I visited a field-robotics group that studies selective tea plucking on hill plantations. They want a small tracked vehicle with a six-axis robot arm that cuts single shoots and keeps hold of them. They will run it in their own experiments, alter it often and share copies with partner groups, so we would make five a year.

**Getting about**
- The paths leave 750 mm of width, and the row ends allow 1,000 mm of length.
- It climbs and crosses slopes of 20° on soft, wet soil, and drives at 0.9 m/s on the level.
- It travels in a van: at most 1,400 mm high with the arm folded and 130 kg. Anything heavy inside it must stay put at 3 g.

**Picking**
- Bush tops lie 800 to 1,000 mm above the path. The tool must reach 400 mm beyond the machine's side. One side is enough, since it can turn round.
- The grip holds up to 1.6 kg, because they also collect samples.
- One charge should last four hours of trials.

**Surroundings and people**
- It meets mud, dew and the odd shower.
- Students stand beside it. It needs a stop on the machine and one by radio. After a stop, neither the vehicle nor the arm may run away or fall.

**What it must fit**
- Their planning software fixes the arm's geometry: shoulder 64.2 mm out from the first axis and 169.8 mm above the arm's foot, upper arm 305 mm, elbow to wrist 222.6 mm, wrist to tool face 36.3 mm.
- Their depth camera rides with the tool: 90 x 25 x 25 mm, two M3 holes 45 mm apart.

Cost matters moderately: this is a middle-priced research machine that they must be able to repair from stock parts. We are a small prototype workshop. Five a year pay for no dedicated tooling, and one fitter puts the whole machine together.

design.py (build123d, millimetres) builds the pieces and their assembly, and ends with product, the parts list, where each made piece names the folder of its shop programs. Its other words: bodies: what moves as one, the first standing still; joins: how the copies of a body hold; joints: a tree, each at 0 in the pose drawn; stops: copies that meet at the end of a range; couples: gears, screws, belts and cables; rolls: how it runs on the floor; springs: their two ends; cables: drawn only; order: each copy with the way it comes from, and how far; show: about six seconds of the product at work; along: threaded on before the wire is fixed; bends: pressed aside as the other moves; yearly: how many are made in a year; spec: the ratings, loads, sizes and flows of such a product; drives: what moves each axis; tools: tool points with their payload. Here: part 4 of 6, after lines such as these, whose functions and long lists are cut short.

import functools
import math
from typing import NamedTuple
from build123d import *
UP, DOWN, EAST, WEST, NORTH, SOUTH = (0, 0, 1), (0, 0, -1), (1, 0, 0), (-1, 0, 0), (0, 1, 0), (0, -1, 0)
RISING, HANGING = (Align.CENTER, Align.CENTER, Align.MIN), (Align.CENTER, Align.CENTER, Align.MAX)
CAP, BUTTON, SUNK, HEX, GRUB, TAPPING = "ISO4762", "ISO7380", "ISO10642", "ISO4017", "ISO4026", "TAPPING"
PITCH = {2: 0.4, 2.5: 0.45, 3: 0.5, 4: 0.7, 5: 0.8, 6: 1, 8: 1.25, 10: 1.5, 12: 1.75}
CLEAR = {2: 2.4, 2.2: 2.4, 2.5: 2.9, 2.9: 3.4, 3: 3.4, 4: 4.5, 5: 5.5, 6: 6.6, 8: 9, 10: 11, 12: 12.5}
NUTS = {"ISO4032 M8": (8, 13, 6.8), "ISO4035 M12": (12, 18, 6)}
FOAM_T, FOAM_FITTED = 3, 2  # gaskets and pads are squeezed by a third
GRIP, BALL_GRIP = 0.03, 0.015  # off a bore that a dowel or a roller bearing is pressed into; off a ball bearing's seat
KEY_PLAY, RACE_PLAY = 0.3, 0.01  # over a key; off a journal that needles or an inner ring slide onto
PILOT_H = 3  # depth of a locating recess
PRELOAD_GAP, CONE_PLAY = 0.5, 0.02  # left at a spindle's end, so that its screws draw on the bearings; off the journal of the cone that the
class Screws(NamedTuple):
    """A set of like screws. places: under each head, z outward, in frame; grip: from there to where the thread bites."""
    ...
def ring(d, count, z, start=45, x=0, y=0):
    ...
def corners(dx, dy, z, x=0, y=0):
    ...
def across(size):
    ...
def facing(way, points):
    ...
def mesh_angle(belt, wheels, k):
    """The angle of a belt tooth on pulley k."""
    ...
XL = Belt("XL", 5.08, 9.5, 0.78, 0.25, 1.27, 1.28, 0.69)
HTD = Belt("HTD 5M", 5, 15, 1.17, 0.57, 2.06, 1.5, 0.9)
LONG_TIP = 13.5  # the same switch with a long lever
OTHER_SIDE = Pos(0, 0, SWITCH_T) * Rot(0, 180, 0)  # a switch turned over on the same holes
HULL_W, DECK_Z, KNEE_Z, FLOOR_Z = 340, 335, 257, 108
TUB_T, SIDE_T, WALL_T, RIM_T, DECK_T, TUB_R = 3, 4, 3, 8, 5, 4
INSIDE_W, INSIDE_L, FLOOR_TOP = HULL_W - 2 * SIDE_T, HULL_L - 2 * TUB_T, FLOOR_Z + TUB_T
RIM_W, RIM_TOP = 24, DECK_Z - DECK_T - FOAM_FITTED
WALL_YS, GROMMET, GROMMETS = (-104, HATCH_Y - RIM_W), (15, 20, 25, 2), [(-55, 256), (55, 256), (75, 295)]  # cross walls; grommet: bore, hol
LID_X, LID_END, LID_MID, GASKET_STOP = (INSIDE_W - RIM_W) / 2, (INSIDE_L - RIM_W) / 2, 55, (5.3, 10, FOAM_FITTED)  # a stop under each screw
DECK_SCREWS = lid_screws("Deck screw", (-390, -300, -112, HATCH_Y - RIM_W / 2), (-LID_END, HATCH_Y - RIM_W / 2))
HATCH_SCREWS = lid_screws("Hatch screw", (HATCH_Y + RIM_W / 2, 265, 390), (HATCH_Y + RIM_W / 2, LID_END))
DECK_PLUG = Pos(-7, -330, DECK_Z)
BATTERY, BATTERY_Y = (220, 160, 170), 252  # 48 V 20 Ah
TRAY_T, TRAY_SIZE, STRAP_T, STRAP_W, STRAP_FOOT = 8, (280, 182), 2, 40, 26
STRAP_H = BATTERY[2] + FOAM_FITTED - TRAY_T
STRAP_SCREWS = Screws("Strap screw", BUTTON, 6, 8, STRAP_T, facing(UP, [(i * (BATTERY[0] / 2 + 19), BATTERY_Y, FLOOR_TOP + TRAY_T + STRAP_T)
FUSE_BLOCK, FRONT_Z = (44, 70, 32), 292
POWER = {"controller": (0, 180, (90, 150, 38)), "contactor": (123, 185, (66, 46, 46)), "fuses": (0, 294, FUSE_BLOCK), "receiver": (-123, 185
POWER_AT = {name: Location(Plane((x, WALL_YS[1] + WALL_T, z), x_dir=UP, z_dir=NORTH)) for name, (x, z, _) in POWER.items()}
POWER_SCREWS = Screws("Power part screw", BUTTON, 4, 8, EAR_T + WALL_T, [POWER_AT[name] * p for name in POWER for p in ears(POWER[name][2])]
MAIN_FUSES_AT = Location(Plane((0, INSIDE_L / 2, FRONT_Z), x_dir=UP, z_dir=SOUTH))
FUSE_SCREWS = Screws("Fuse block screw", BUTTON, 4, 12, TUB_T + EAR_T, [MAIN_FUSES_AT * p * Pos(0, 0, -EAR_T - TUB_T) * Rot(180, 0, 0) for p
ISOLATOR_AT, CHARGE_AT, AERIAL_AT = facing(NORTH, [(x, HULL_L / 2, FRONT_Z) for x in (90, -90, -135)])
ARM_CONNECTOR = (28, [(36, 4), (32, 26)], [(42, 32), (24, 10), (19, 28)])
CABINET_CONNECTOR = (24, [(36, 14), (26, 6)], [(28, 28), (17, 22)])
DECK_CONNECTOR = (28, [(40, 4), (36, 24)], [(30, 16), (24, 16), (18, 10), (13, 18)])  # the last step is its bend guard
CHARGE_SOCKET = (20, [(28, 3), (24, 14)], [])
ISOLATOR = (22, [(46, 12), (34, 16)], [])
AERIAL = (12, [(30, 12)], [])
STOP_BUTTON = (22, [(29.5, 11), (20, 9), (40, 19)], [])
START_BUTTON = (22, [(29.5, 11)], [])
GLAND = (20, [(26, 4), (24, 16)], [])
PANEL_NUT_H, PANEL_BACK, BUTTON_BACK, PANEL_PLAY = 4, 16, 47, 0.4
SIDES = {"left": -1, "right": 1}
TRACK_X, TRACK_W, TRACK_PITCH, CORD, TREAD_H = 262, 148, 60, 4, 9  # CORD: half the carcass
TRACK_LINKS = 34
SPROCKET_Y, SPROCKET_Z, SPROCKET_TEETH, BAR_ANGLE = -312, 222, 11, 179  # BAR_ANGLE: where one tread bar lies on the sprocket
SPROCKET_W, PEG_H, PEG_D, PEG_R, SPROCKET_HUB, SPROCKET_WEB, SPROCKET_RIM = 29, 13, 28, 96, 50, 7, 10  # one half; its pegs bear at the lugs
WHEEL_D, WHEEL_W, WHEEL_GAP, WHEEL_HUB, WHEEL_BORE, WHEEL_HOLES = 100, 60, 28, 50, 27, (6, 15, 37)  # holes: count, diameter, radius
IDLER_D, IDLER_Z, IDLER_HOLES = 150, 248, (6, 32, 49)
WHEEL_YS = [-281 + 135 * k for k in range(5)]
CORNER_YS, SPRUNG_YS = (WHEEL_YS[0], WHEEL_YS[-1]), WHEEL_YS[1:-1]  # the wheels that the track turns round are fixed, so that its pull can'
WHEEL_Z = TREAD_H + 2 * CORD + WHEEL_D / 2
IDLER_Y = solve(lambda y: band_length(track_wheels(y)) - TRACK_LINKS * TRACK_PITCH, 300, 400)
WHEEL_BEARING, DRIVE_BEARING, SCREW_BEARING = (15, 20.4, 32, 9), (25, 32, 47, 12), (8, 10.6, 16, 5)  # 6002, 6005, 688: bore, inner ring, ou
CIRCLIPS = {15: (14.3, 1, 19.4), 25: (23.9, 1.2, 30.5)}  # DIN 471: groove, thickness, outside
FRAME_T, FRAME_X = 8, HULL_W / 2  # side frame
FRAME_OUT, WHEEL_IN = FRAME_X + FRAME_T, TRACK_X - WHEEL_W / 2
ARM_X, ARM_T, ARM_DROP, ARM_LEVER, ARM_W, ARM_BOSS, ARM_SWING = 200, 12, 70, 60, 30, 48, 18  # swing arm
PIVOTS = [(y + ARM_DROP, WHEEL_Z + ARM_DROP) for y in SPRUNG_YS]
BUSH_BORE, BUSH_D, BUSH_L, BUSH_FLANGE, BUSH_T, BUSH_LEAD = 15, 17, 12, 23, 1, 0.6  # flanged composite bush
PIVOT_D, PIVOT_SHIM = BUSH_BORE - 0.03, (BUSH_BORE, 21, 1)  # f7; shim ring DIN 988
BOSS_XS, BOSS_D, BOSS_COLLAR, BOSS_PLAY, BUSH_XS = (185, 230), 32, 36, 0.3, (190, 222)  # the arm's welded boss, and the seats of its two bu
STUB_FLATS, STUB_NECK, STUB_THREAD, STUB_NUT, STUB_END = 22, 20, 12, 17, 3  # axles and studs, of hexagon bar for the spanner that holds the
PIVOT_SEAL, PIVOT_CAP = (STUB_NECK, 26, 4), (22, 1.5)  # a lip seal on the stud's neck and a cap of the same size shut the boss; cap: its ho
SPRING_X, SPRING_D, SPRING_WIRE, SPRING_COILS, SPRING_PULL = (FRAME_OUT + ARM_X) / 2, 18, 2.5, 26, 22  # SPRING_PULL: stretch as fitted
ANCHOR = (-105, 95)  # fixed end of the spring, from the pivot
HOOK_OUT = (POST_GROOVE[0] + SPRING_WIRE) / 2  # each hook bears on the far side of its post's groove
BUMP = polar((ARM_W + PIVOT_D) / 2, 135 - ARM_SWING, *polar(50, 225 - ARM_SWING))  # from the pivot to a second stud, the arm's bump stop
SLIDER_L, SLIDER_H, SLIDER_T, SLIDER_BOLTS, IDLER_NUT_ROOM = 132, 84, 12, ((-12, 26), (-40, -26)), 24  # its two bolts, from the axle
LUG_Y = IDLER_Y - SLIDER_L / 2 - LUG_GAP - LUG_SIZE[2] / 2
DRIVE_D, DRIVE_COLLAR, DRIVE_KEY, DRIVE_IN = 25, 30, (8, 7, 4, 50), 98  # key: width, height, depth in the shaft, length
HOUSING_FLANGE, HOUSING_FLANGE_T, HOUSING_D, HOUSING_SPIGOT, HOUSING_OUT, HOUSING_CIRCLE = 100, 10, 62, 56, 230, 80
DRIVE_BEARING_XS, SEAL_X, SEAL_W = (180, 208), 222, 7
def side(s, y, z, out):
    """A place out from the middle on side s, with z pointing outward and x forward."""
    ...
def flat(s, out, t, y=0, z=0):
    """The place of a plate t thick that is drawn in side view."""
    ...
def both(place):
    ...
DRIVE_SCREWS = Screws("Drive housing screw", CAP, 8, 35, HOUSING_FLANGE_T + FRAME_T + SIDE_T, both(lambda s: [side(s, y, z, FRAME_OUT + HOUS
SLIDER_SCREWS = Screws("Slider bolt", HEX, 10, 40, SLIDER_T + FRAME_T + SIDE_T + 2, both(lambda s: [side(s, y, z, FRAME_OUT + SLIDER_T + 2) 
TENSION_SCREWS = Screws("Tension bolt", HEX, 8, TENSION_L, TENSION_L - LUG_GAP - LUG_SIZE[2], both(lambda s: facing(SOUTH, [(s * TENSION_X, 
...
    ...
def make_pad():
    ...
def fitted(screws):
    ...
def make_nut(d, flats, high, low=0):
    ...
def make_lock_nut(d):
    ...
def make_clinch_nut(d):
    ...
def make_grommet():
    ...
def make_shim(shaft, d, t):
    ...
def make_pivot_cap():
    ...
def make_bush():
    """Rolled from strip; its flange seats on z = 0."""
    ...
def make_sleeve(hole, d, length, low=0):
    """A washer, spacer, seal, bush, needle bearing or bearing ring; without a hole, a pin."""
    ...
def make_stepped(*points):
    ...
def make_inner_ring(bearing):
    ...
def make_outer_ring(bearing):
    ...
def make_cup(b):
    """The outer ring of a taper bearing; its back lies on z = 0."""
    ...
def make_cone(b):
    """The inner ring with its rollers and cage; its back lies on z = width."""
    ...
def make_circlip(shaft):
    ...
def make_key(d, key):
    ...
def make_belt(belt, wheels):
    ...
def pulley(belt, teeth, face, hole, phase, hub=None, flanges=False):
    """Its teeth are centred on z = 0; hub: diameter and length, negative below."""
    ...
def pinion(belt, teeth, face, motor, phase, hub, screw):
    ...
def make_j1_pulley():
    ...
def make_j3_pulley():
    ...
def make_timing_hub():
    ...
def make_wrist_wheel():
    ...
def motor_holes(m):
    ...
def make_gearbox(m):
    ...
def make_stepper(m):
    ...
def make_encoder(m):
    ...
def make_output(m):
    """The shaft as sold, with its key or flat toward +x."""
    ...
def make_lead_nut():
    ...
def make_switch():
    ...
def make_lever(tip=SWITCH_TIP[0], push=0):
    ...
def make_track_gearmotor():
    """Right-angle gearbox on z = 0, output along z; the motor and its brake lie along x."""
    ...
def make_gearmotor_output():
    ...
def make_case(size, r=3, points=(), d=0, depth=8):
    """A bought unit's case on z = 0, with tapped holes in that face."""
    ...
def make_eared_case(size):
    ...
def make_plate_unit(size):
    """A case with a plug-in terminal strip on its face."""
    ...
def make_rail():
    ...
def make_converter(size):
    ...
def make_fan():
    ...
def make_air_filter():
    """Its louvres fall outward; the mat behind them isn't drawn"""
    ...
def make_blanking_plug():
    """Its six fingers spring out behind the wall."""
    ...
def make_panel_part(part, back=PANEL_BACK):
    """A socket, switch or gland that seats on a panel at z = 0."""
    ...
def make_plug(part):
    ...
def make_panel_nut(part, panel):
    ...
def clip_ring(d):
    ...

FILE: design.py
def make_clip(d):
    """Its screw stands at the origin; the cable runs along x."""
    with BuildPart() as clip:
        with BuildSketch(Plane.YZ):
            with Locations((CLIP_W / 2, 0)):
                Rectangle(CLIP_W / 2 + CLIP_REACH + d / 2, 2 * CLIP_T, align=(Align.MAX, Align.MIN))
            with Locations(clip_ring(d)[1:]):
                Circle(d / 2 + CLIP_T - 0.1)
                Circle(d / 2, mode=Mode.SUBTRACT)
        extrude(amount=CLIP_W / 2, both=True)
        bore([Pos(0, 0, 2 * CLIP_T)], CLEAR[4], 2 * CLIP_T)
    return clip.part


def make_elbow_post():
    (flats, length, stud), d = ELBOW_POST, ELBOW_CLIP_SCREW.d
    with BuildPart() as post:
        with BuildSketch():
            RegularPolygon(flats / 2, 6, major_radius=False)
        extrude(amount=length)
        Cylinder(d / 2, stud, align=HANGING)
        bore([Pos(0, 0, length)], d, ELBOW_CLIP_SCREW.length)
    return post.part


def make_cable_tie():
    """Closed round two looms that run along z."""
    width, t = TIE_BAND
    with BuildPart() as tie:
        with BuildSketch():
            SlotCenterToCenter(TRUNK_D, TRUNK_D + 2 * t)
            with Locations((TRUNK_D + t / 2, 0)):
                Rectangle(TIE_TAIL, t, align=(Align.MIN, Align.CENTER))
            SlotCenterToCenter(TRUNK_D, TRUNK_D, mode=Mode.SUBTRACT)
        extrude(amount=width / 2, both=True)
        block((TRUNK_D + t / 2, TRUNK_D + TIE_HEAD[2]), across(TIE_HEAD[1]), across(TIE_HEAD[0]))
    return tie.part


def make_hinge_leaf(i):
    """A butt hinge along y; the fixed leaf (i = -1) has the two outer knuckles, which grip the pin."""
    low, high = across(KNUCKLE_L)
    with BuildPart() as leaf:
        block((-KNUCKLE_D / 2, HINGE_T - KNUCKLE_D / 2), across(HINGE_L), (i * 2.4, i * HINGE_W))
        for knuckle in [(low, high)] if i > 0 else [(-HINGE_L / 2, low), (high + KNUCKLE_PLAY, HINGE_L / 2)]:
            block((-KNUCKLE_D / 2, HINGE_T - KNUCKLE_D / 2), knuckle, (0, i * 2.4))
            with Locations(facing(NORTH, [(0, knuckle[0], 0)])):
                Cylinder(KNUCKLE_D / 2, knuckle[1] - knuckle[0], align=RISING)
        bore(facing(NORTH, [(0, HINGE_L / 2, 0)]), HINGE_PIN + (0.06 if i > 0 else -GRIP), HINGE_L)
    return leaf.part


def make_lock_barrel():
    with BuildPart() as barrel:
        with BuildSketch():
            Circle(LOCK_D / 2)
            Rectangle(LOCK_D, LOCK_FLAT, mode=Mode.INTERSECT)
        extrude(amount=0.1 - LOCK_GRIP)
        Cylinder(11.5, 2.5, align=RISING)
        bore([Pos(0, 0, 2.5)], 13.1, LOCK_GRIP + 3)
    return barrel.part


def make_lock_plug():
    with BuildPart() as plug:
        with Locations((0, 0, -LOCK_GRIP)):
            Cylinder(6.5, LOCK_GRIP + 2.5, align=RISING)
            Box(5, 5, LOCK_CAM[2] - 0.2, align=HANGING)
        block((-1, 1), (-4, 4), (-12, 2.5), Mode.SUBTRACT)
        tapped(CAM_SCREW._replace(grip=0), shift=LOCK_AT.inverse())
    return plug.part


def make_lock_cam():
    length, width, t = LOCK_CAM
    with BuildPart() as cam:
        with BuildSketch(Plane.XY.offset(-LOCK_GRIP)):
            add(wrapped([(0, 0, width / 2), (width / 2 - length, 0, width / 2)]))
            Rectangle(5.1, 5.1, mode=Mode.SUBTRACT)
        extrude(amount=-t)
        chamfer(cam.faces().sort_by(Axis.Z)[-1].outer_wire().edges(), CAM_RAMP)  # the ramp that draws the door in
    return cam.part

def make_servo():
    with BuildPart() as servo:
        block((SERVO_AXIS - SERVO_CASE[0], SERVO_AXIS), across(SERVO_CASE[1]), (-SERVO_DOWN, SERVO_UP))
        block([SERVO_MID + x for x in across(SERVO_EARS[0])], across(SERVO_CASE[1] - 1), (0, SERVO_EARS[1]))
        Cylinder(6.5, SERVO_UP + 1.6, align=RISING)
        bore([Pos(0, 0, HORN_FACE)], SPLINE_D + 0.1, HORN_FACE - 4)
        bore([Pos(0, 0, 7.1)], 12, 3.2)
        bore([SERVO_AT.inverse() * p for p in SERVO_SCREWS.places], 4.4, SERVO_EARS[1])
    return servo.part


HORN_HOLES = facing(UP, ring(HORN_CIRCLE, 4, HORN_FACE))


def make_servo_output():
    with BuildPart() as output:
        add(make_stepped((0, 4), (11, 4), (11, 7), (SPLINE_D, 7), (SPLINE_D, HORN_FACE - HORN_T), (HORN_D, HORN_FACE - HORN_T), (HORN_D, HORN_FACE), (0, HORN_FACE)))
        bore(HORN_HOLES, HORN_SCREWS.d, HORN_T)
    return output.part


def make_camera():
    with BuildPart() as camera:
        with BuildSketch():
            SlotOverall(*CAMERA[:2])
        extrude(amount=CAMERA[2])
        for x, d in ((-32, 9), (-15, 7), (3, 11), (32, 9)):  # windows of the imagers and the projector
            bore([Pos(x, 0, CAMERA[2])], d, 0.5)
        bore(facing(DOWN, [(p.X, 0, 0) for p in spots(CAMERA_SCREWS)]), CAMERA_SCREWS.d, 4)
    return camera.part


def make_shoulder_screw():
    size, length, head, high, thread = SHOULDER_SCREW
    d = size - 0.03  # f9
    with BuildPart() as screw:
        add(make_stepped((0, -thread), (5, -thread), (5, 0), (d, 0), (d, length), (head, length), (head, length + high), (0, length + high)))
        with BuildSketch(Plane.XY.offset(length + high)):
            RegularPolygon(1.5, 6, major_radius=False)
        extrude(amount=-2.5, mode=Mode.SUBTRACT)
    return screw.part


# ================================================================ places


def hubs(out):
    """Per side: the road wheels from the rear, then the idler."""
    return both(lambda s: [*(side(s, y, WHEEL_Z, out) for y in WHEEL_YS), side(s, IDLER_Y, IDLER_Z, out)])


def at_pivots(out, dy=0, dz=0):
    return both(lambda s: [side(s, y + dy, z + dz, out) for y, z in PIVOTS])


def at_corners(out):
    return both(lambda s: [side(s, y, WHEEL_Z, out) for y in CORNER_YS])


def at_drive(out):
    """Turned so that a peg stands between two lugs."""
    return both(lambda s: [side(s, SPROCKET_Y, SPROCKET_Z, out) * Rot(0, 0, s * (BAR_ANGLE + 180 / SPROCKET_TEETH))])


def at_wheel(y, z, out):
    return both(lambda s: [side(s, y, z, out)])


def spring_ends(s, y, z):
    a, b = Vector(s * SPRING_X, y + ANCHOR[0], z + ANCHOR[1]), Vector(s * SPRING_X, y, z + ARM_LEVER)
    step = (b - a).normalized() * HOOK_OUT
    return a - step, b + step


def motor_parts(m):
    return make_gearbox(m), make_stepper(m), make_encoder(m), make_output(m)


OVER = Rot(180, 0, 0)
SPRINGS = both(lambda s: [spring_ends(s, y, z) for y, z in PIVOTS])
WHEEL_BEARINGS = [p for out in (WHEEL_IN, WHEEL_IN + WHEEL_W - WHEEL_BEARING[3]) for p in hubs(out)]
DRIVE_BEARINGS = [p for out in DRIVE_BEARING_XS for p in at_drive(out)]
J1_BEARINGS = [BASE * Pos(0, 0, J1_CONES[0] + J1_BEARING.width) * OVER, BASE * Pos(0, 0, J1_CONES[1] - J1_BEARING.width)]
J2_BEARINGS = [SHOULDER * Pos(0, 0, J2_CONES[0] + J2_BEARING.width) * OVER, SHOULDER * Pos(0, 0, J2_CONES[1] - J2_BEARING.width)]
SWITCHES = [BASE * J1_SWITCH, UPPER * J3_SWITCH, FORE * J5_SWITCH * OTHER_SIDE, SHOULDER * J2_SWITCH * OTHER_SIDE]
LONG_SWITCHES = [FORE * J4_SWITCH, HAND * J6_SWITCH]
HINGES = [CABINET * Pos(HINGE_AT[0], y, HINGE_AT[1]) for y in HINGE_YS]
WRIST_BELT = FORE * Pos(0, 0, FORE_L) * J5_BELT_AT
PADS = [f * Location(Plane((PAD_Z - PIVOT_Z, -i * (PIVOT_X - PAD[2]), PAD_UP), x_dir=EAST, z_dir=(0, -i, 0))) for f, i in zip(FINGERS, (1, -1))]

if __name__ == "__main__":
    hull_side, cross_wall, side_frame, slider, lug = make_hull_side(), make_cross_wall(), make_side_frame(), make_idler_slider(), make_tension_lug()
    swing_arm, stud, wheel_axle, corner_axle, idler_axle = make_swing_arm(), make_pivot_stud(), make_wheel_axle(), make_corner_axle(), make_idler_axle()
    post, spring, road_wheel, idler, track = make_spring_post(), make_spring(), make_road_wheel(), make_idler(), make_track()
    drive_housing, drive_shaft, sprocket, gearmotor, gear_output = make_drive_housing(), make_drive_shaft(), make_sprocket_half(), make_track_gearmotor(), make_gearmotor_output()
    stand_half, stiffener, motor_mount, pad, fixed_leaf, door_leaf = make_stand_half(), make_floor_stiffener(), make_motor_mount(), make_pad(), make_hinge_leaf(-1), make_hinge_leaf(1)
    foot_rail, collar_half, blanking_plug = make_foot_rail(), make_collar_half(), make_blanking_plug()
    boss, bush, pivot_cap, grommet, air_filter = make_pivot_boss(), make_bush(), make_pivot_cap(), make_grommet(), make_air_filter()
    standoff = make_nut(3, 5.5, BOARD_GAP) + make_sleeve(0, 3, BOARD_POSTS.length + 2, -BOARD_POSTS.length)
    j1, j2, j3, j4, j6 = map(motor_parts, (J1_MOTOR, J2_MOTOR, J3_MOTOR, J4_MOTOR, J6_MOTOR))
    assembly = Compound(children=[
        Pos() * make_hull_tub(),  # Hull tub-1
        *[flat(s, INSIDE_W / 2, SIDE_T) * hull_side for s in SIDES.values()],  # Hull side
        *[Pos(0, y + WALL_T) * Rot(90, 0, 0) * cross_wall for y in WALL_YS],  # Cross wall
        *[p * Pos(0, 0, -POWER_SCREWS.grip) * OVER * make_clinch_nut(POWER_SCREWS.d) for p in POWER_SCREWS.places],  # Wall clinch nut
        *[p * grommet for p in facing(SOUTH, [(x, y, z) for y in WALL_YS for x, z in GROMMETS])],  # Grommet
        Pos(0, BATTERY_Y, FLOOR_TOP) * make_battery_tray(),  # Battery tray-1
        Pos(0, 0, RIM_TOP - RIM_T) * make_hull_rim(),  # Hull rim-1
        Pos(0, 0, RIM_TOP) * make_deck_gasket(),  # Deck gasket-1
        *[Pos(p.X, p.Y, RIM_TOP) * make_sleeve(*GASKET_STOP) for p in LID_SPOTS],  # Gasket stop
        Pos(0, 0, DECK_Z - DECK_T) * make_deck(),  # Deck-1
        *[Pos(p.X, p.Y, DECK_Z - DECK_T) * OVER * make_clinch_nut(STAND_SCREWS.d) for p in CLINCH_SPOTS],  # Clinch nut
        *fitted(DECK_SCREWS),  # Deck screw
        Pos(0, 0, DECK_Z - DECK_T) * make_hatch(),  # Hatch-1
        *fitted(HATCH_SCREWS),  # Hatch screw
        DECK_PLUG * make_panel_part(DECK_CONNECTOR),  # Deck socket-1
        DECK_PLUG * make_panel_nut(DECK_CONNECTOR, DECK_T),  # Deck socket nut-1
        DECK_PLUG * make_plug(DECK_CONNECTOR),  # Deck plug-1
        Pos(0, BATTERY_Y, FLOOR_TOP) * make_case(BATTERY, 5),  # Battery-1
        Pos(0, BATTERY_Y, FLOOR_TOP + TRAY_T) * make_battery_strap(),  # Battery strap-1
        Pos(0, BATTERY_Y, FLOOR_TOP + TRAY_T + STRAP_H - FOAM_T) * make_battery_pad(),  # Battery pad-1
        *fitted(STRAP_SCREWS),  # Strap screw
        POWER_AT["controller"] * make_eared_case(POWER["controller"][2]),  # Track controller-1
        POWER_AT["contactor"] * make_eared_case(POWER["contactor"][2]),  # Contactor-1
        POWER_AT["receiver"] * make_eared_case(POWER["receiver"][2]),  # Radio receiver-1
        *[p * make_eared_case(FUSE_BLOCK) for p in (MAIN_FUSES_AT, POWER_AT["fuses"])],  # Fuse block
        *fitted(FUSE_SCREWS),  # Fuse block screw
        *[p * Pos(0, 0, -FUSE_SCREWS.grip) * OVER * make_lock_nut(FUSE_SCREWS.d) for p in FUSE_SCREWS.places],  # Fuse block nut
        *fitted(POWER_SCREWS),  # Power part screw
        ISOLATOR_AT * make_panel_part(ISOLATOR, 34),  # Isolator-1
        ISOLATOR_AT * make_panel_nut(ISOLATOR, TUB_T),  # Isolator nut-1
        CHARGE_AT * make_panel_part(CHARGE_SOCKET),  # Charge socket-1
        CHARGE_AT * make_panel_nut(CHARGE_SOCKET, TUB_T),  # Charge socket nut-1
        AERIAL_AT * make_panel_part(AERIAL),  # Aerial-1
        AERIAL_AT * make_panel_nut(AERIAL, TUB_T),  # Aerial nut-1

        *[flat(s, FRAME_X, FRAME_T) * side_frame for s in SIDES.values()],  # Side frame
        *[Location(Plane((s * FRAME_OUT, LUG_Y, IDLER_Z), x_dir=(s, 0, 0), z_dir=NORTH)) * lug for s in SIDES.values()],  # Tension lug
        *[p * stud for p in at_pivots(FRAME_OUT) + at_pivots(FRAME_OUT, *BUMP)],  # Pivot stud
        *[p * OVER * make_lock_nut(STUB_THREAD) for p in at_pivots(INSIDE_W / 2) + at_pivots(INSIDE_W / 2, *BUMP)],  # Pivot nut
        *[p * post for p in at_pivots(FRAME_OUT, *ANCHOR)],  # Spring post
        *[p * OVER * post for p in at_pivots(ARM_X, 0, ARM_LEVER)],  # Spring post
        *both(lambda s: [flat(s, ARM_X, ARM_T, y, z) * swing_arm for y, z in PIVOTS]),  # Swing arm
        *[p * boss for p in at_pivots(ARM_X + ARM_T)],  # Pivot boss
        *[p * turn * bush for x, turn in zip(BUSH_XS, (OVER, Pos())) for p in at_pivots(x)],  # Pivot bush
        *[p * make_sleeve(*PIVOT_SEAL) for p in at_pivots(BOSS_XS[0])],  # Pivot seal
        *[p * make_sleeve(*PIVOT_SHIM) for p in at_pivots(BUSH_XS[1] + BUSH_T)],  # Pivot shim
        *[p * make_circlip(WHEEL_BEARING[0]) for p in at_pivots(BUSH_XS[1] + BUSH_T + PIVOT_SHIM[2] + 0.15)],  # Pivot circlip
        *[p * pivot_cap for p in at_pivots(BOSS_XS[1] - PIVOT_SEAL[2])],  # Pivot cap
        *[Location(Plane(a, x_dir=(b - a).cross(Vector(EAST)), z_dir=b - a)) * spring for a, b in SPRINGS],  # Spring
        *[p * wheel_axle for p in at_pivots(ARM_X + ARM_T, -ARM_DROP, -ARM_DROP)],  # Wheel axle
        *[p * OVER * make_lock_nut(STUB_THREAD) for p in at_pivots(ARM_X, -ARM_DROP, -ARM_DROP)],  # Axle nut
        *[p * corner_axle for p in at_corners(FRAME_OUT)],  # Corner axle
        *[p * OVER * make_lock_nut(STUB_THREAD) for p in at_corners(FRAME_X)],  # Corner nut
        *[flat(s, FRAME_OUT, SLIDER_T, IDLER_Y, IDLER_Z) * slider for s in SIDES.values()],  # Idler slider
        *[p * idler_axle for p in at_wheel(IDLER_Y, IDLER_Z, FRAME_OUT + SLIDER_T)],  # Idler axle
        *[p * OVER * make_nut(*NUTS["ISO4035 M12"]) for p in at_wheel(IDLER_Y, IDLER_Z, FRAME_OUT)],  # Idler nut
        *[p * OVER * make_sleeve(10.5, 20, 2) for p in SLIDER_SCREWS.places],  # Slider washer
        *fitted(SLIDER_SCREWS),  # Slider bolt
        *[p * Pos(0, 0, -SLIDER_SCREWS.grip) * OVER * make_lock_nut(SLIDER_SCREWS.d) for p in SLIDER_SCREWS.places],  # Slider nut
        *fitted(TENSION_SCREWS),  # Tension bolt
        *[p * Pos(0, 0, -TENSION_SCREWS.grip) * make_nut(*NUTS["ISO4032 M8"]) for p in TENSION_SCREWS.places],  # Tension lock nut
        *both(lambda s: [side(s, y, WHEEL_Z, WHEEL_IN) * road_wheel for y in WHEEL_YS]),  # Road wheel
        *[p * idler for p in at_wheel(IDLER_Y, IDLER_Z, WHEEL_IN)],  # Idler
        *[p * make_inner_ring(WHEEL_BEARING) for p in WHEEL_BEARINGS],  # Wheel bearing inner
        *[p * make_outer_ring(WHEEL_BEARING) for p in WHEEL_BEARINGS],  # Wheel bearing outer
        *[p * make_circlip(WHEEL_BEARING[0]) for p in hubs(WHEEL_IN + WHEEL_W + 0.15)],  # Wheel circlip
        *[p * gearmotor for p in at_wheel(SPROCKET_Y, SPROCKET_Z, INSIDE_W / 2)],  # Track gearmotor
        *[p * gear_output for p in at_drive(INSIDE_W / 2)],  # Gearmotor output
        *[p * drive_housing for p in at_wheel(SPROCKET_Y, SPROCKET_Z, FRAME_OUT)],  # Drive housing
        *fitted(DRIVE_SCREWS),  # Drive housing screw
        *[p * make_inner_ring(DRIVE_BEARING) for p in DRIVE_BEARINGS],  # Drive bearing inner
        *[p * make_outer_ring(DRIVE_BEARING) for p in DRIVE_BEARINGS],  # Drive bearing outer
        *[p * make_sleeve(DRIVE_COLLAR, DRIVE_BEARING[2], SEAL_W) for p in at_drive(SEAL_X)],  # Shaft seal
        *[p * drive_shaft for p in at_drive(0)],  # Drive shaft
        *[p * make_circlip(DRIVE_D) for p in at_drive(DRIVE_BEARING_XS[0] - CIRCLIPS[DRIVE_D][1] - 0.05)],  # Drive circlip
        *[p * make_key(DRIVE_D, DRIVE_KEY) for out in DRIVE_KEY_XS for p in at_drive(out)],  # Drive key
        *[p * turn * sprocket for turn in (OVER, Pos()) for p in at_drive(TRACK_X)],  # Sprocket half
        *[p * make_sleeve(*SPROCKET_WASHER) for p in at_drive(TRACK_X + SPROCKET_W)],  # Sprocket washer
        *fitted(SPROCKET_SCREWS),  # Sprocket bolt
        *[flat(s, TRACK_X, 0) * track for s in SIDES.values()],  # Track

        *[Pos(s * FOOT_RAIL_X, 0, DECK_Z) * foot_rail for s in SIDES.values()],  # Foot rail
        *fitted(FOOT_RAIL_SCREWS),  # Foot rail screw
        *[Pos(0, STAND_Y, STAND_FLOOR) * Rot(0, 0, turn) * stand_half for turn in (180, 0)],  # Stand half
        *fitted(STAND_SCREWS),  # Stand screw
        CABINET * make_cabinet_body(),  # Cabinet body-1
        CABINET * Pos(0, 0, -CABINET_T) * make_cabinet_back(),  # Cabinet back-1
        *[CABINET * p * stiffener for p in STIFFENERS],  # Floor stiffener
        CABINET * Pos(0, 0, CABINET_D - MOUTH_T) * make_cabinet_frame(),  # Cabinet frame-1
        *[CABINET * Pos(0, 0, CABINET_D) * Rot(0, 0, turn) * collar_half for turn in (0, 180)],  # Collar half
        CABINET * Pos(0, 0, LIP_Z) * make_sealing_lip(),  # Sealing lip-1
        CABINET * Pos(0, 0, DOOR_Z - CABINET_T - DOOR_FOAM_T) * make_door_gasket(),  # Door gasket-1
        CABINET * Pos(0, 0, DOOR_Z) * OVER * make_cabinet_door(),  # Cabinet door-1
        *[p * fixed_leaf for p in HINGES],  # Hinge fixed leaf
        *[p * door_leaf for p in HINGES],  # Hinge door leaf
        *[p * Rot(90, 0, 0) * make_sleeve(0, HINGE_PIN, HINGE_L, -HINGE_L / 2) for p in HINGES],  # Hinge pin
        CABINET * LOCK_AT * make_lock_barrel(),  # Lock barrel-1
        CABINET * LOCK_AT * make_lock_plug(),  # Lock plug-1
        CABINET * LOCK_AT * make_lock_cam(),  # Lock cam-1
        *fitted(CAM_SCREW),  # Lock cam screw
        CABINET * LOCK_AT * make_nut(LOCK_D, 22, 3, -CABINET_T - 3),  # Lock nut-1
        CABINET * STOP_AT * make_panel_part(STOP_BUTTON, BUTTON_BACK),  # Stop button-1
        CABINET * STOP_AT * make_panel_nut(STOP_BUTTON, CABINET_T),  # Stop button nut-1
        CABINET * START_AT * make_panel_part(START_BUTTON, BUTTON_BACK),  # Start button-1
        CABINET * START_AT * make_panel_nut(START_BUTTON, CABINET_T),  # Start button nut-1
        *[CABINET * p * make_sleeve(6.4, 16, CABINET_LIFT, DECK_T - CABINET_SCREWS.grip) for p in CABINET_SCREWS.places],  # Cabinet spacer
        *fitted(CABINET_SCREWS),  # Cabinet screw
        *[CABINET * p * make_panel_part(CABINET_CONNECTOR) for p in CABINET_PLUGS],  # Cabinet socket
        *[CABINET * p * make_panel_nut(CABINET_CONNECTOR, CABINET_T) for p in CABINET_PLUGS],  # Cabinet socket nut
        *[CABINET * p * make_plug(CABINET_CONNECTOR) for p in CABINET_PLUGS],  # Cabinet plug
        CABINET * CABINET_GLAND * make_panel_part(GLAND, 9),  # Cable gland-1
        CABINET * CABINET_GLAND * make_panel_nut(GLAND, CABINET_T),  # Gland nut-1
        CABINET * FAN_AT * make_fan(),  # Fan-1
        *fitted(FAN_SCREWS),  # Fan screw
        *[CABINET * p * air_filter for p in FILTERS],  # Air filter
        *fitted(FILTER_SCREWS),  # Filter screw
        CABINET * BLANKS[0] * blanking_plug,  # Blanking plug-1
        *[CABINET * p * blanking_plug for p in BLANKS[1:]],  # Grey plug
        *[CABINET * Pos(p) * make_nut(BACK_SCREWS.d, 8, PLATE_GAP) for p in corners(*PLATE_HOLES, 0)],  # Plate standoff
        *fitted(BACK_SCREWS),  # Cabinet back screw
        CABINET * Pos(0, 0, PLATE_Z - PLATE_T) * make_mounting_plate(),  # Mounting plate-1
        *fitted(PLATE_SCREWS),  # Mounting plate screw
        *[CABINET * p * make_plate_unit(LARGE_DRIVER) for p in LARGE_DRIVERS],  # Large step driver
        *[CABINET * p * make_plate_unit(SMALL_DRIVER) for p in SMALL_DRIVERS],  # Small step driver
        CABINET * COMPUTER_AT * make_plate_unit(COMPUTER),  # Vision computer-1
        CABINET * TERMINALS_AT * make_plate_unit(TERMINALS),  # Terminal block-1
        CABINET * RELAY_AT * make_plate_unit(RELAY),  # Damping relay-1
        CABINET * STOP_RELAY_AT * make_plate_unit(RELAY),  # Stop relay-1
        *fitted(UNIT_SCREWS),  # Unit screw
        CABINET * RAIL_AT * make_rail(),  # Equipment rail-1
        *fitted(RAIL_SCREWS),  # Rail screw
        CABINET * RAIL_AT * Pos(CONVERTER_XS[0], 0) * make_converter(CONVERTER_24),  # Arm converter-1
        CABINET * RAIL_AT * Pos(CONVERTER_XS[1], 0) * make_converter(CONVERTER_12),  # Computer converter-1
        *[CABINET * p * standoff for p in BOARD_POSTS.places],  # Board standoff
        CABINET * BOARD_AT * make_controller_board(),  # Controller board-1

        *fitted(BOARD_SCREWS),  # Board screw

        BASE * make_base_tray(),  # Base tray-1
        *[BASE * Pos(p.X, p.Y) * make_sleeve(*BASE_SLEEVE) for p in spots(BASE_SCREWS)],  # Base sleeve
        BASE * make_base_plate(),  # Base plate-1
        *fitted(BASE_SCREWS),  # Base bolt
        BASE * BASE_CLIP * make_clip(LOOM_D),  # Conduit clip-1
        *fitted(BASE_CLIP_SCREW),  # Conduit clip screw
        BASE * make_base_box(),  # Base box-1
        *fitted(BOX_SCREWS),  # Box screw
        *[BASE * p * Pos(0, 0, -BOX_SCREWS.grip) * OVER * make_lock_nut(BOX_SCREWS.d) for p in BOX_SCREWS.places],  # Box nut
        BASE * make_box_lid(),  # Box lid-1
        *fitted(LID_SCREWS),  # Box lid screw
        *[BASE * p * make_panel_part(ARM_CONNECTOR) for p in BOX_PLUGS],  # Arm socket
        *[BASE * p * make_panel_nut(ARM_CONNECTOR, PRINT_WALL) for p in BOX_PLUGS],  # Arm socket nut
        *[BASE * p * make_plug(ARM_CONNECTOR) for p in BOX_PLUGS],  # Arm plug
        TIE_AT * make_cable_tie(),  # Cable tie-1
        BASE * make_j1_housing(),  # J1 housing-1
        *fitted(J1_HOUSING_SCREWS),  # J1 housing screw
        *[p * make_cup(J1_BEARING) for p in J1_BEARINGS],  # J1 bearing cup
        *[p * make_cone(J1_BEARING) for p in J1_BEARINGS],  # J1 bearing cone
        BASE * make_j1_spindle(),  # J1 spindle-1
        BASE * J1_BELT_AT * make_j1_pulley(),  # J1 pulley-1
        *fitted(J1_PULLEY_SCREWS),  # J1 pulley screw
        BASE * J1_MOTOR_AT * motor_mount,  # Motor mount-1
        *fitted(J1_MOUNT_SCREWS),  # J1 mount screw
        BASE * J1_MOTOR_AT * j1[0],  # J1 gearbox-1
        BASE * J1_MOTOR_AT * j1[1],  # J1 motor-1
        BASE * J1_MOTOR_AT * j1[2],  # J1 encoder-1
        BASE * J1_MOTOR_AT * j1[3],  # J1 motor shaft-1
        *fitted(J1_MOTOR_SCREWS),  # J1 motor screw
        J1_PINION_SCREW.frame * pinion(XL, J1_TEETH[1], PULLEY_FACE, J1_MOTOR, mesh_angle(XL, J1_WHEELS, 1), J1_HUB, J1_PINION_SCREW),  # J1 pinion-1
        *fitted(J1_PINION_SCREW),  # J1 pinion screw
        BASE * J1_BELT_AT * make_belt(XL, J1_WHEELS),  # J1 belt-1
        *fitted(J1_SWITCH_SCREWS),  # J1 switch screw

        BASE * make_sleeve(*J1_SHIM, J1_CONES[1] + PILOT_H - PRELOAD_GAP),  # J1 shim-1
        BASE * make_platform(),  # Platform-1
        *fitted(PLATFORM_SCREWS),  # Platform screw
        BASE * J1_STRIKER.places[0] * make_sleeve(*J1_CAM, -J1_CAM[2]),  # J1 striker-1
        *fitted(J1_STRIKER),  # J1 striker screw
        SHOULDER * make_arm_rest(),  # Arm rest-1
        *fitted(REST_SCREWS),  # Rest screw
        BASE * TURRET_CLIP * make_clip(J2_CABLE_D),  # Turret clip-1
        *fitted(TURRET_CLIP_SCREW),  # Turret clip screw
        SHOULDER * make_turret(),  # Turret-1
        *fitted(TURRET_SCREWS),  # Turret screw
        SHOULDER * make_motor_support(),  # Motor support-1
        *fitted(SUPPORT_SCREWS),  # Motor support screw
        *fitted(CLAMP_SCREWS),  # Clamp screw
        *[p * make_cup(J2_BEARING) for p in J2_BEARINGS],  # J2 bearing cup
        *[p * make_cone(J2_BEARING) for p in J2_BEARINGS],  # J2 bearing cone
        SHOULDER * J2_MOTOR_AT * j2[0],  # J2 gearbox-1
        SHOULDER * J2_MOTOR_AT * j2[1],  # J2 motor-1
        SHOULDER * J2_MOTOR_AT * j2[2],  # J2 encoder-1
        UPPER * J2_MOTOR_AT * j2[3],  # J2 motor shaft-1
        *fitted(J2_SWITCH_SCREWS),  # J2 switch screw

        UPPER * make_j2_spindle(),  # J2 spindle-1
        UPPER * make_tension_ring(),  # Tension ring-1
        *fitted(RING_SCREWS),  # Tension ring screw
        UPPER * make_upper_arm(),  # Upper arm-1
        *fitted(UPPER_SCREWS),  # Upper arm screw
        UPPER * Pos(J2_STRIKER) * Pos(0, 0, -10) * make_sleeve(0, STRIKER_D, 20),  # J2 striker-1
        UPPER * Pos(*REST_PIN_AT, UPPER_Z[1] - REST_PIN[1]) * make_sleeve(0, *REST_PIN),  # Rest pin-1
        UPPER * J3_MOTOR_AT * motor_mount,  # Motor mount-2
        *fitted(J3_MOUNT_SCREWS),  # J3 mount screw
        UPPER * J3_MOTOR_AT * j3[0],  # J3 gearbox-1
        UPPER * J3_MOTOR_AT * j3[1],  # J3 motor-1
        UPPER * J3_MOTOR_AT * j3[2],  # J3 encoder-1
        UPPER * J3_MOTOR_AT * j3[3],  # J3 motor shaft-1
        *fitted(J3_MOTOR_SCREWS),  # J3 motor screw
        J3_PINION_SCREW.frame * pinion(HTD, J3_TEETH[0], J3_FACE, J3_MOTOR, mesh_angle(HTD, J3_WHEELS, 0), J3_HUB, J3_PINION_SCREW),  # J3 pinion-1
        *fitted(J3_PINION_SCREW),  # J3 pinion screw
        J3_PINION_SCREW.frame * make_belt(HTD, J3_WHEELS),  # J3 belt-1
        UPPER * Pos(UPPER_L, 0) * make_elbow_cup(),  # Elbow cup-1
        *fitted(CUP_SCREWS),  # Bearing cup screw
        ELBOW * Pos(0, 0, CUP_SEAT_Z) * make_cup(J3_BEARING),  # J3 bearing cup-1
        ELBOW * Pos(0, 0, CUP_SEAT_Z) * make_cone(J3_BEARING),  # J3 bearing cone-1
        *fitted(J3_SWITCH_SCREWS),  # J3 switch screw
        UPPER * ON_BED.inverse() * make_cover_spacer(),  # Cover spacer-1
        UPPER * ON_BED.inverse() * make_arm_cover(),  # Arm cover-1
        *fitted(COVER_SCREWS),  # Cover screw

        ELBOW * make_j3_spindle(),  # J3 spindle-1
        *fitted(J3_SPINDLE_SCREWS),  # J3 spindle screw
        ELBOW * make_sleeve(*J3_THRUST, J3_FLANGE_Z),  # J3 thrust bearing-1
        ELBOW * make_spindle_retainer(),  # Spindle retainer-1
        ELBOW * Pos(0, 0, J3_PULLEY_Z + 11) * make_key(J3_END_D, J3_KEY),  # J3 key-1
        ELBOW * Pos(0, 0, J3_BELT_Z) * make_j3_pulley(),  # J3 pulley-1
        ELBOW * make_sleeve(*J3_WASHER, J3_PULLEY_TOP),  # J3 washer-1
        *fitted(J3_END_SCREW),  # J3 end screw
        FORE * make_j4_housing(),  # J4 housing-1
        ELBOW * J3_STRIKER_AT * make_sleeve(0, STRIKER_D, J3_STRIKER_L),  # J3 striker-1
        *[FORE * turn * make_sleeve(*J4_NEEDLE, J4_HALF - J4_NEEDLE[2] - 1) for turn in (OVER, Pos())],  # J4 needle bearing
        FORE * make_j4_motor_mount(),  # J4 motor mount-1
        *fitted(J4_MOUNT_SCREWS),  # J4 mount screw
        FORE * J4_MOTOR_AT * j4[0],  # J4 gearbox-1
        FORE * J4_MOTOR_AT * j4[1],  # J4 motor-1
        FORE * J4_MOTOR_AT * j4[2],  # J4 encoder-1
        FORE * J4_MOTOR_AT * j4[3],  # J4 motor shaft-1
        *fitted(J4_MOTOR_SCREWS),  # J4 motor screw
        J4_PINION_SCREW.frame * pinion(XL, J4_TEETH[1], PULLEY_FACE, J4_MOTOR, mesh_angle(XL, J4_WHEELS, 1) + 90, J4_HUB, J4_PINION_SCREW),  # J4 pinion-1
        *fitted(J4_PINION_SCREW),  # J4 pinion screw
        FORE * Pos(0, 0, J4_BELT_Z) * Rot(0, 0, 90) * make_belt(XL, J4_WHEELS),  # J4 belt-1
        *fitted(J4_SWITCH_SCREWS),  # J4 switch screw
        FORE * Pos(*ELBOW_POST_AT, J4_MOUNT_Z) * OVER * make_elbow_post(),  # Elbow standoff-1
        FORE * ELBOW_CLIP * make_clip(BRANCH_D),  # Elbow clip-1
        *fitted(ELBOW_CLIP_SCREW),  # Elbow clip screw

        FORE * make_forearm_shaft(),  # Forearm shaft-1
        *[FORE * turn * make_sleeve(*J4_THRUST, J4_HALF) for turn in (OVER * Pos(0, 0, J4_END_PLAY), Pos())],  # J4 thrust bearing
        FORE * Pos(0, 0, J4_BELT_Z) * make_timing_hub(),  # Timing hub-1
        FORE * J4_STRIKER.places[0] * make_sleeve(*J4_CAM, -J4_CAM[2]),  # J4 striker spacer-1
        *fitted(J4_STRIKER),  # J4 hub screw
        FORE * make_j5_motor_mount(),  # J5 motor mount-1
        FORE * J5_MOTOR_AT * make_stepper(J5_MOTOR),  # J5 motor-1
        FORE * J5_MOTOR_AT * make_encoder(J5_MOTOR),  # J5 encoder-1
        FORE * J5_MOTOR_AT * make_output(J5_MOTOR),  # Lead screw-1
        *fitted(J5_MOTOR_SCREWS),  # J5 motor screw
        FORE * make_j5_housing(),  # J5 housing-1
        *fitted(SHAFT_SCREWS),  # Shaft set screw
        FORE * Pos(0, 0, J5_Z[1] - SCREW_BEARING[3]) * make_inner_ring(SCREW_BEARING),  # Screw bearing inner-1
        FORE * Pos(0, 0, J5_Z[1] - SCREW_BEARING[3]) * make_outer_ring(SCREW_BEARING),  # Screw bearing outer-1
        *[FORE * Pos(*p, J5_Z[1] - ROD_L) * make_sleeve(0, ROD_D - RACE_PLAY, ROD_L) for p in RODS],  # Guide rod
        *fitted(ROD_SCREWS),  # Rod set screw
        FORE * CARRIER_AT * make_carrier(),  # Carrier-1
        *[FORE * CARRIER_AT * Pos(*p, z) * make_sleeve(*LINEAR_BUSH) for z in BUSH_ZS for p in RODS],  # Linear bearing
        FORE * CARRIER_AT * make_lead_nut(),  # Lead nut-1
        *fitted(NUT_SCREWS),  # Lead nut screw
        FORE * CARRIER_AT * make_belt_clamp(),  # Belt clamp-1
        *fitted(BELT_SCREWS),  # Belt clamp screw
        FORE * make_side_plate(),  # Side plate-1
        *fitted(SIDE_SCREWS),  # Side plate screw
        J5_IDLER_AT * make_idler_pin(),  # Idler pin-1
        J5_IDLER_AT * Pos(0, 0, (CHANNEL_X - J5_X[0]) / 2) * pulley(XL, J5_TEETH[1], IDLER_PIN[1] - IDLER_PLAY, IDLER_PIN[0], mesh_angle(XL, J5_WHEELS, 1)),  # Belt idler-1
        *fitted(IDLER_SCREW),  # Idler screw
        *fitted(DRAW_SCREW),  # Idler draw screw
        WRIST_BELT * make_belt(XL, J5_WHEELS),  # J5 belt-1
        HAND * POST_AT * make_sleeve(*J5_NEEDLE, J5_WASHER[2] + POST_PLAY),  # J5 needle bearing-1
        *fitted(J5_SWITCH_SCREWS),  # J5 switch screw
        FORE * FORE_CLIP * make_clip(FORE_LOOM_D),  # Cable clip-1
        *fitted(FORE_CLIP_SCREW),  # Cable clip screw
        FORE * make_side_cover(),  # Side cover-1
        *fitted(GUARD_SCREWS),  # Side cover screw

        HAND * make_support_arm(),  # Support arm-1
        HAND * POST_AT * make_bearing_post(),  # Bearing post-1
        *[HAND * POST_AT * Pos(0, 0, z) * make_sleeve(*J5_WASHER) for z in (0, POST_L_IN - J5_WASHER[2])],  # J5 thrust washer
        HAND * POST_AT * Pos(0, 0, POST_JOURNAL) * make_shim(*J5_SHIM),  # J5 shim-1
        *fitted(POST_SCREW),  # Bearing post screw
        HAND * J5_BELT_AT * make_wrist_wheel(),  # Wrist wheel-1
        *[HAND * p * make_sleeve(0, STRIKER_D, 12) for p in DOWELS],  # Wheel dowel
        HAND * J6_MOTOR_AT * j6[0],  # J6 gearbox-1
        HAND * J6_MOTOR_AT * j6[1],  # J6 motor-1
        HAND * J6_MOTOR_AT * j6[2],  # J6 encoder-1
        HAND * J6_MOTOR_AT * Rot(0, 0, -90) * j6[3],  # J6 motor shaft-1
        *fitted(J6_MOTOR_SCREWS),  # J6 motor screw
        HAND * WRIST_CLIP * make_clip(WRIST_LOOM_D),  # Wrist clip-1
        *fitted(WRIST_CLIP_SCREW),  # Wrist clip screw
        HAND * make_j6_housing(),  # J6 housing-1
        HAND * Pos(0, 0, J6_SEAT_Z) * make_cup(J6_BEARING),  # J6 bearing cup-1
        HAND * Pos(0, 0, J6_SEAT_Z) * make_cone(J6_BEARING),  # J6 bearing cone-1
        HAND * make_j6_cap(),  # J6 cap-1
        *fitted(J6_CAP_SCREWS),  # J6 cap screw
        *[p * make_switch() for p in SWITCHES],  # Home switch
        *[p * make_lever() for p in SWITCHES[:-1]],  # Switch lever
        SWITCHES[-1] * make_lever(push=J2_PUSH),  # Pressed lever-1
        *[p * make_switch() for p in LONG_SWITCHES],  # Long lever switch
        *[p * make_lever(LONG_TIP) for p in LONG_SWITCHES],  # Long lever
        *fitted(J6_SWITCH_SCREWS),  # J6 switch screw
        HAND * make_tool_flange(),  # Tool flange-1
        *fitted(J6_STRIKER),  # Flange screw
        HAND * make_sleeve(*J6_WASHER, FLANGE_Z),  # J6 washer-1
        *fitted(J6_END_SCREW),  # J6 end screw

        HAND * make_tool_body(),  # Tool body-1
        *fitted(TOOL_SCREWS),  # Tool screw
        HAND * make_camera_bracket(),  # Camera bracket-1
        *fitted(BRACKET_SCREWS),  # Bracket screw
        HAND * Pos(0, CAMERA_Y, CAMERA_Z) * make_camera(),  # Camera-1
        *fitted(CAMERA_SCREWS),  # Camera screw
        HAND * SERVO_AT * make_servo(),  # Servo-1
        HAND * SERVO_AT * make_servo_output(),  # Servo output-1
        *fitted(SERVO_SCREWS),  # Servo screw
        FINGERS[0] * make_drive_finger(),  # Drive finger-1
        *fitted(HORN_SCREWS),  # Horn screw
        FINGERS[1] * make_idle_finger(),  # Idle finger-1
        HAND * IDLE_PIVOT * make_sleeve(5, *INSERT, -INSERT[1]),  # Pivot insert-1
        *[FINGERS[1] * Pos(0, 0, z) * make_sleeve(*FINGER_BUSH) for z in (0, FINGER_HUB[1] - FINGER_BUSH[2])],  # Finger bush
        FINGERS[1] * Pos(0, 0, -FINGER_SHIM[2]) * make_shim(*FINGER_SHIM),  # Finger shim-1
        HAND * PIVOT_PLATE_AT * make_pivot_plate(),  # Pivot plate-1
        *fitted(PIVOT_PLATE_SCREWS),  # Pivot plate screw
        HAND * IDLE_PIVOT * make_shoulder_screw(),  # Shoulder screw-1
        HAND * TOOL_CLIP * make_clip(TOOL_LOOM_D),  # Tool clip-1
        *fitted(TOOL_CLIP_SCREW),  # Tool clip screw
        BLADE_AT * Pos(0, 0, -BLADE[2]) * Rot(0, 180, 0) * make_blade(),  # Blade-1
        *fitted(BLADE_SCREWS),  # Blade screw
        ANVIL_AT * make_anvil(),  # Anvil-1
        *fitted(ANVIL_SCREWS),  # Anvil screw
        *[p * pad for p in PADS],  # Pad
    ])

# ================================================================ parts list: for each piece, the body of each copy and its entry

AL, SHEET_AL, STEEL, SHEET_STEEL, SHAFT_STEEL, RACE_STEEL = "aluminium 6061-T6", "aluminium 5052-H32", "mild steel S235", "steel DC01", "steel C45", "case-hardening steel 16MnCr5"
HULL_PAINT, CABINET_PAINT, STAND_PAINT, WHITE, BLACK = "#dcdde2 paint", "#bcc8cc paint", "#8a8886 paint", "white plastic", "black plastic"
C = ["chassis"]
TRACKS = [f"{s} track" for s in SIDES]
ARMS = [f"{s} swing arm {k + 1}" for s in SIDES for k in range(len(PIVOTS))]
WHEELS = [f"{s} wheel {k}" for s in SIDES for k in range(len(WHEEL_YS))]
IDLERS = [f"{s} idler" for s in SIDES]
HUBS = [name for s in SIDES for name in WHEELS + IDLERS if name.startswith(s)]
AXLES = [name for s in SIDES for name in (*C, *(a for a in ARMS if a.startswith(s)), *C, *C)]
JAWS = ["drive finger", "idle finger"]
PARTS = {}


def made(name, on, material, finish, **more):
    PARTS[name] = [on] if isinstance(on, str) else on, {"folder": name.lower().replace(" ", "_"), "material": material, "finish": finish, **more}


def bought(name, on, what, finish=None, grams=None, material="steel", **more):
    PARTS[name] = [on] if isinstance(on, str) else on, {"bought": what, **({"finish": finish} if finish else {}), **({"material": material, "grams": grams} if grams else {}), **more}


def thread(place, d, start, end, male=False, pitch=None):
    return {"male": male, "d": d, "pitch": pitch or PITCH[d], "from": point(place, 0, 0, -start), "to": point(place, 0, 0, -end)}


def point(frame, *xyz):
    return [round(v, 3) for v in (frame * Pos(*xyz)).position]


def way(frame, direction=UP):
    return [round(v, 6) for v in (frame * Pos(direction)).position - frame.position]


def panel_set(socket, nut, plug, on, part, panel, what, finishes, grams, back=PANEL_BACK):
    bought(socket, on, what, finishes[0], grams, "zinc", threads=[thread(Pos(), part[0], 0, back, True, 1.5)])
    bought(nut, on, what, "nickel", round(0.3 * part[0]), "brass", threads=[thread(Pos(), part[0], panel, panel + PANEL_NUT_H, False, 1.5)])
    if plug:
        bought(plug, on, what, finishes[1], grams, "PA6")


def geared_motor(joint, m, on, output):
    bought(f"{joint} gearbox", on, m.name, "steel", m.grams[0], threads=[thread(p, m.screw, 0, 7) for p in motor_holes(m)])
    bought(f"{joint} motor", on, m.name, "black paint", m.grams[1])
    bought(f"{joint} encoder", on, m.name, BLACK, m.grams[2], "PC")
    bought(f"{joint} motor shaft", output, m.name, "steel", m.grams[3], **({"threads": [thread(Pos(0, 0, m.reach), m.end_tap[0], 0, m.end_tap[1])]} if m.end_tap else {}))


def taper_bearing(joint, b, count, fixed, turning):
    what = f"taper roller bearing {b.name}, {b.bore} x {b.outer} x {b.width}"
    bought(f"{joint} bearing cup", [fixed] * count, what, "ground steel", b.grams[0], "bearing steel 100Cr6")
    bought(f"{joint} bearing cone", [turning] * count, what, "ground steel", b.grams[1], "bearing steel 100Cr6")


def toothed(name, on, belt, teeth, grams, **more):
    """A stock pulley, which its supplier bores, drills and keys to the drawing."""
    bought(name, on, f"timing pulley {belt.name}, {teeth} teeth", "aluminium", grams, AL, **more)


def timing_belt(name, on, belt, teeth):
    bought(name, on, f"timing belt {belt.name}, {belt.width} wide, endless, {teeth} teeth", "black rubber", round(teeth * belt.width / 80), "rubber", flexible=True)


def stub_thread(length):
    return {"threads": [thread(Pos(), STUB_THREAD, 4, length, True)]}


SCREW_SETS = [v for v in list(globals().values()) if isinstance(v, Screws) and v.name and v is not BOARD_POSTS]
for screws in SCREW_SETS:
    on = TRACKS if screws is SPROCKET_SCREWS else [screws.body] * len(screws.places)
    bought(screws.name, on, f"{screws.kind} {'' if screws.kind == TAPPING else 'M'}{screws.d}x{screws.length}")

for name, count in (("Hull tub", 1), ("Hull side", 2), ("Cross wall", 2), ("Battery tray", 1), ("Hull rim", 1), ("Deck", 1), ("Hatch", 1)):
    made(name, C * count, SHEET_AL, HULL_PAINT)
made("Deck gasket", C, "foam", "black foam")
made("Battery strap", C, SHEET_STEEL, "zinc steel")
made("Battery pad", C, "foam", "black foam")
bought("Gasket stop", C * len(LID_SPOTS), "aluminium spacer 5.3 x 10 x 2", "aluminium", 0.3, "aluminium")
bought("Grommet", C * 2 * len(GROMMETS), "rubber grommet for a 20 mm hole, 20 x 15, 3 mm panel", "black rubber", 2.2, "rubber", flexible=True)
bought("Wall clinch nut", C * len(POWER_SCREWS.places), "CLINCH M4")
bought("Clinch nut", C * len(CLINCH_SPOTS), "CLINCH M6")
panel_set("Deck socket", "Deck socket nut", "Deck plug", C, DECK_CONNECTOR, DECK_T, "circular connector, metal, 12 poles, 25 A", ("aluminium", "aluminium"), 60)
panel_set("Isolator", "Isolator nut", None, C, ISOLATOR, TUB_T, "battery isolator switch 48 V 100 A", ("red plastic",), 110, 34)
panel_set("Charge socket", "Charge socket nut", None, C, CHARGE_SOCKET, TUB_T, "charging socket with cap, 3 poles, 10 A", (BLACK,), 30)
bought("Battery", C, "lithium battery pack 48 V 20 Ah with protection board and thermistor, 50 A", "#27508f plastic", 7500, "PVC")
panel_set("Aerial", "Aerial nut", None, C, AERIAL, TUB_T, "low dome aerial 2.4 GHz, through-panel", (BLACK,), 20)
bought("Track controller", C, "brushless motor controller, 2 channels, 48 V 2 x 25 A, with brake outputs, CAN, radio and enable inputs", "aluminium", 800, "aluminium")
bought("Contactor", C, "DC contactor 48 V 100 A with 2 auxiliary contacts, coil 48 V with diode", BLACK, 300, "PA6")
bought("Fuse block", C * 2, "fuse block 58 V with cover and fuses, 3 ways, to 40 A", BLACK, 80, "PA6")
bought("Fuse block nut", C * 2, "ISO10511 M4")
bought("Radio receiver", C, "radio receiver 2.4 GHz, supply 12 to 60 V, with fail-safe and stop relay 48 V 2 A, sold with a handset with two sticks and a latching stop switch", BLACK, 25, "PA6")

for name, on in (("Side frame", C * 2), ("Tension lug", C * 2), ("Swing arm", ARMS), ("Pivot boss", ARMS), ("Idler slider", C * 2)):
    made(name, on, "structural steel S355", "zinc steel")
made("Pivot stud", C * 2 * len(ARMS), SHAFT_STEEL, "zinc steel", **stub_thread(FRAME_T + SIDE_T + STUB_NUT))
made("Wheel axle", ARMS, SHAFT_STEEL, "zinc steel", **stub_thread(ARM_T + STUB_NUT))
made("Corner axle", C * 4, SHAFT_STEEL, "zinc steel", **stub_thread(FRAME_T + STUB_NUT))
made("Idler axle", C * 2, SHAFT_STEEL, "zinc steel", **stub_thread(SLIDER_T + 7.5))
made("Spring post", C * len(ARMS) + ARMS, SHAFT_STEEL, "zinc steel")
made("Spring", C * len(ARMS), "spring steel", "blackened steel")
made("Road wheel", WHEELS, AL, "aluminium")
made("Idler", IDLERS, AL, "aluminium")
made("Drive housing", C * 2, AL, "aluminium")
made("Drive shaft", TRACKS, SHAFT_STEEL, "zinc steel")
made("Sprocket half", TRACKS * 2, AL, "aluminium")
for name, on, what in (("Pivot nut", C * 2 * len(ARMS), "ISO7040 M12"), ("Axle nut", ARMS, "ISO7040 M12"), ("Corner nut", C * 4, "ISO7040 M12"), ("Idler nut", C * 2, "ISO4035 M12"), ("Slider nut", C * 4, "ISO7040 M10"),
                       ("Slider washer", C * 4, "ISO7089 M10"), ("Tension lock nut", C * 2, "ISO4032 M8"),
                       ("Drive bearing inner", TRACKS * 2, "BEARING 6005"), ("Drive bearing outer", C * 4, "BEARING 6005")):
    bought(name, on, what)
for name, on, grams in (("Wheel bearing inner", AXLES * 2, 9), ("Wheel bearing outer", HUBS * 2, 21)):
    bought(name, on, "ball bearing 6002-2RS, 15 x 32 x 9, sealed on both sides and greased for life", "ground steel", grams, "bearing steel 100Cr6")
bought("Pivot bush", ARMS * 2, "flanged composite bush 15 x 17 x 12, flange 23", "tin-plated steel", 6, "mild steel strip with sintered bronze and PTFE lining")
bought("Pivot seal", ARMS, "radial lip seal G {} x {} x {}".format(*PIVOT_SEAL), "black rubber", 1.8, "rubber NBR")
bought("Pivot cap", ARMS, "sealing end cap {1} x {2}".format(*PIVOT_SEAL), "black rubber", 2.5, "rubber NBR")
bought("Pivot shim", C * len(ARMS), "shim ring 15 x 21 x 1, steel, DIN 988", "steel", 1.3)
for name, on, size in (("Pivot circlip", C * len(ARMS), "15 x 1"), ("Wheel circlip", AXLES, "15 x 1"), ("Drive circlip", TRACKS, "25 x 1.2")):
    bought(name, on, f"shaft circlip DIN 471 {size}", "blackened steel", 1, "spring steel", flexible=True)
GEARMOTOR = "brushless motor 48 V 400 W with right-angle gearbox 30:1, hollow output 25, Hall sensors and spring brake"
bought("Track gearmotor", C * 2, GEARMOTOR, "black paint", 4300, "aluminium", threads=[thread(Pos(p), DRIVE_SCREWS.d, 0, 16) for p in ring(HOUSING_CIRCLE, 4, 0)])
bought("Gearmotor output", TRACKS, GEARMOTOR, "steel", 660)
bought("Shaft seal", C * 2, "radial shaft seal 30 x 47 x 7", "black rubber", 12, "rubber NBR")
bought("Drive key", TRACKS * 2, "parallel key DIN 6885 A 8 x 7 x 50", "steel", 21)
bought("Sprocket washer", TRACKS, "shaft end washer 10.5 x 40 x 4", "zinc steel", 37)
bought("Track", C * 2, f"rubber track {TRACK_W} x {TRACK_PITCH} x {TRACK_LINKS}, corded endless belt", "#2b2826 rubber", 4200, "rubber NR", flexible=True)

made("Stand half", C * 2, STEEL, STAND_PAINT)
made("Foot rail", C * 2, AL, "aluminium")
for name, on in (("Cabinet body", C), ("Cabinet back", C), ("Cabinet frame", C), ("Collar half", C * 2), ("Sealing lip", C), ("Cabinet door", "door")):
    made(name, on, SHEET_STEEL, CABINET_PAINT)
made("Door gasket", "door", "foam", "black foam")
made("Floor stiffener", C * 2, STEEL, CABINET_PAINT)
made("Mounting plate", C, SHEET_AL, "aluminium")
made("Controller board", C, "FR4", "green")
for name, on, finish, grams in (("Hinge fixed leaf", C * 2, CABINET_PAINT, 8), ("Hinge door leaf", ["door"] * 2, CABINET_PAINT, 7), ("Hinge pin", C * 2, "zinc steel", 1.5)):
    bought(name, on, "weld-on butt hinge 40 x 36 x 1.1 with drive-in pin", finish, grams, STEEL)
LOCK = "cam lock 19 x 26, cam 35"
bought("Lock barrel", "door", LOCK, "chrome", 25, "zinc", threads=[thread(Pos(), LOCK_D, 0, LOCK_GRIP - 1, True, 1)])
bought("Lock plug", "lock", LOCK, "chrome", 22, "zinc", threads=[thread(Pos(0, 0, -LOCK_GRIP) * OVER, CAM_SCREW.d, 0.2 - LOCK_CAM[2], 6)])
bought("Lock cam", "lock", LOCK, "zinc steel", 10)
bought("Lock nut", "door", LOCK, "zinc steel", 3, threads=[thread(Pos(), LOCK_D, CABINET_T, CABINET_T + 3, False, 1)])
panel_set("Stop button", "Stop button nut", None, ["door"], STOP_BUTTON, CABINET_T, "latching mushroom emergency stop 22 mm, 2 NC, 48 V 3 A", ("red plastic",), 60, BUTTON_BACK)
panel_set("Start button", "Start button nut", None, ["door"], START_BUTTON, CABINET_T, "flush push button 22 mm, momentary, 1 NO, 48 V 3 A", ("green plastic",), 40, BUTTON_BACK)
CODED = "one of coding A and one of coding B"  # A on the motor loom, B on the signal loom: neither plug enters the other's socket
panel_set("Cabinet socket", "Cabinet socket nut", "Cabinet plug", C * 2, CABINET_CONNECTOR, CABINET_T, f"circular connector size 17, 37 poles, 5 A, {CODED}", (BLACK, BLACK), 30)
panel_set("Cable gland", "Gland nut", None, C, GLAND, CABINET_T, "cable gland M20", (BLACK,), 12, 9)
bought("Cabinet spacer", C * 4, "aluminium spacer 6.4 x 16 x 10", "aluminium", 5, "aluminium")
bought("Fan", "door", "fan 80 x 25, 12 V 2 W", BLACK, 80, "PBT")
bought("Air filter", ["door"] * 2, "louvred vent filter IP54 with mat and gasket, for an 80 mm fan", "light grey plastic", 70, "ABS", threads=[thread(p, FAN_SCREWS.d, 0, FILTER_ROOM) for p in facing(DOWN, corners(FAN_HOLES, FAN_HOLES, 0))])
for name, on, finish in (("Blanking plug", C, BLACK), ("Grey plug", C * 3, "light grey plastic")):
    bought(name, on, f"snap-in hole plug for a {BLANK_HOLE} mm hole", finish, 0.5, "PA6", flexible=True)
bought("Plate standoff", C * 4, "hexagon standoff M5 x 15", "nickel", 5, "brass", threads=[thread(OVER, BACK_SCREWS.d, 0, PLATE_GAP)])
bought("Board standoff", C * 4, "hexagon standoff M3 x 8, male and female", "brass", 2, "brass", threads=[thread(Pos(), 3, 0, BOARD_POSTS.length, True), thread(Pos(0, 0, BOARD_GAP), 3, 0, BOARD_GAP - 2)])
bought("Large step driver", C * 3, "stepper driver 20 to 50 V, 4.2 A", "black paint", 230, "aluminium")
bought("Small step driver", C * 3, "stepper driver 10 to 30 V, 2.2 A", "black paint", 90, "aluminium")
bought("Vision computer", C, "embedded vision computer 12 V 25 W with USB, isolated CAN and heat sink", "dark grey paint", 550, "aluminium")
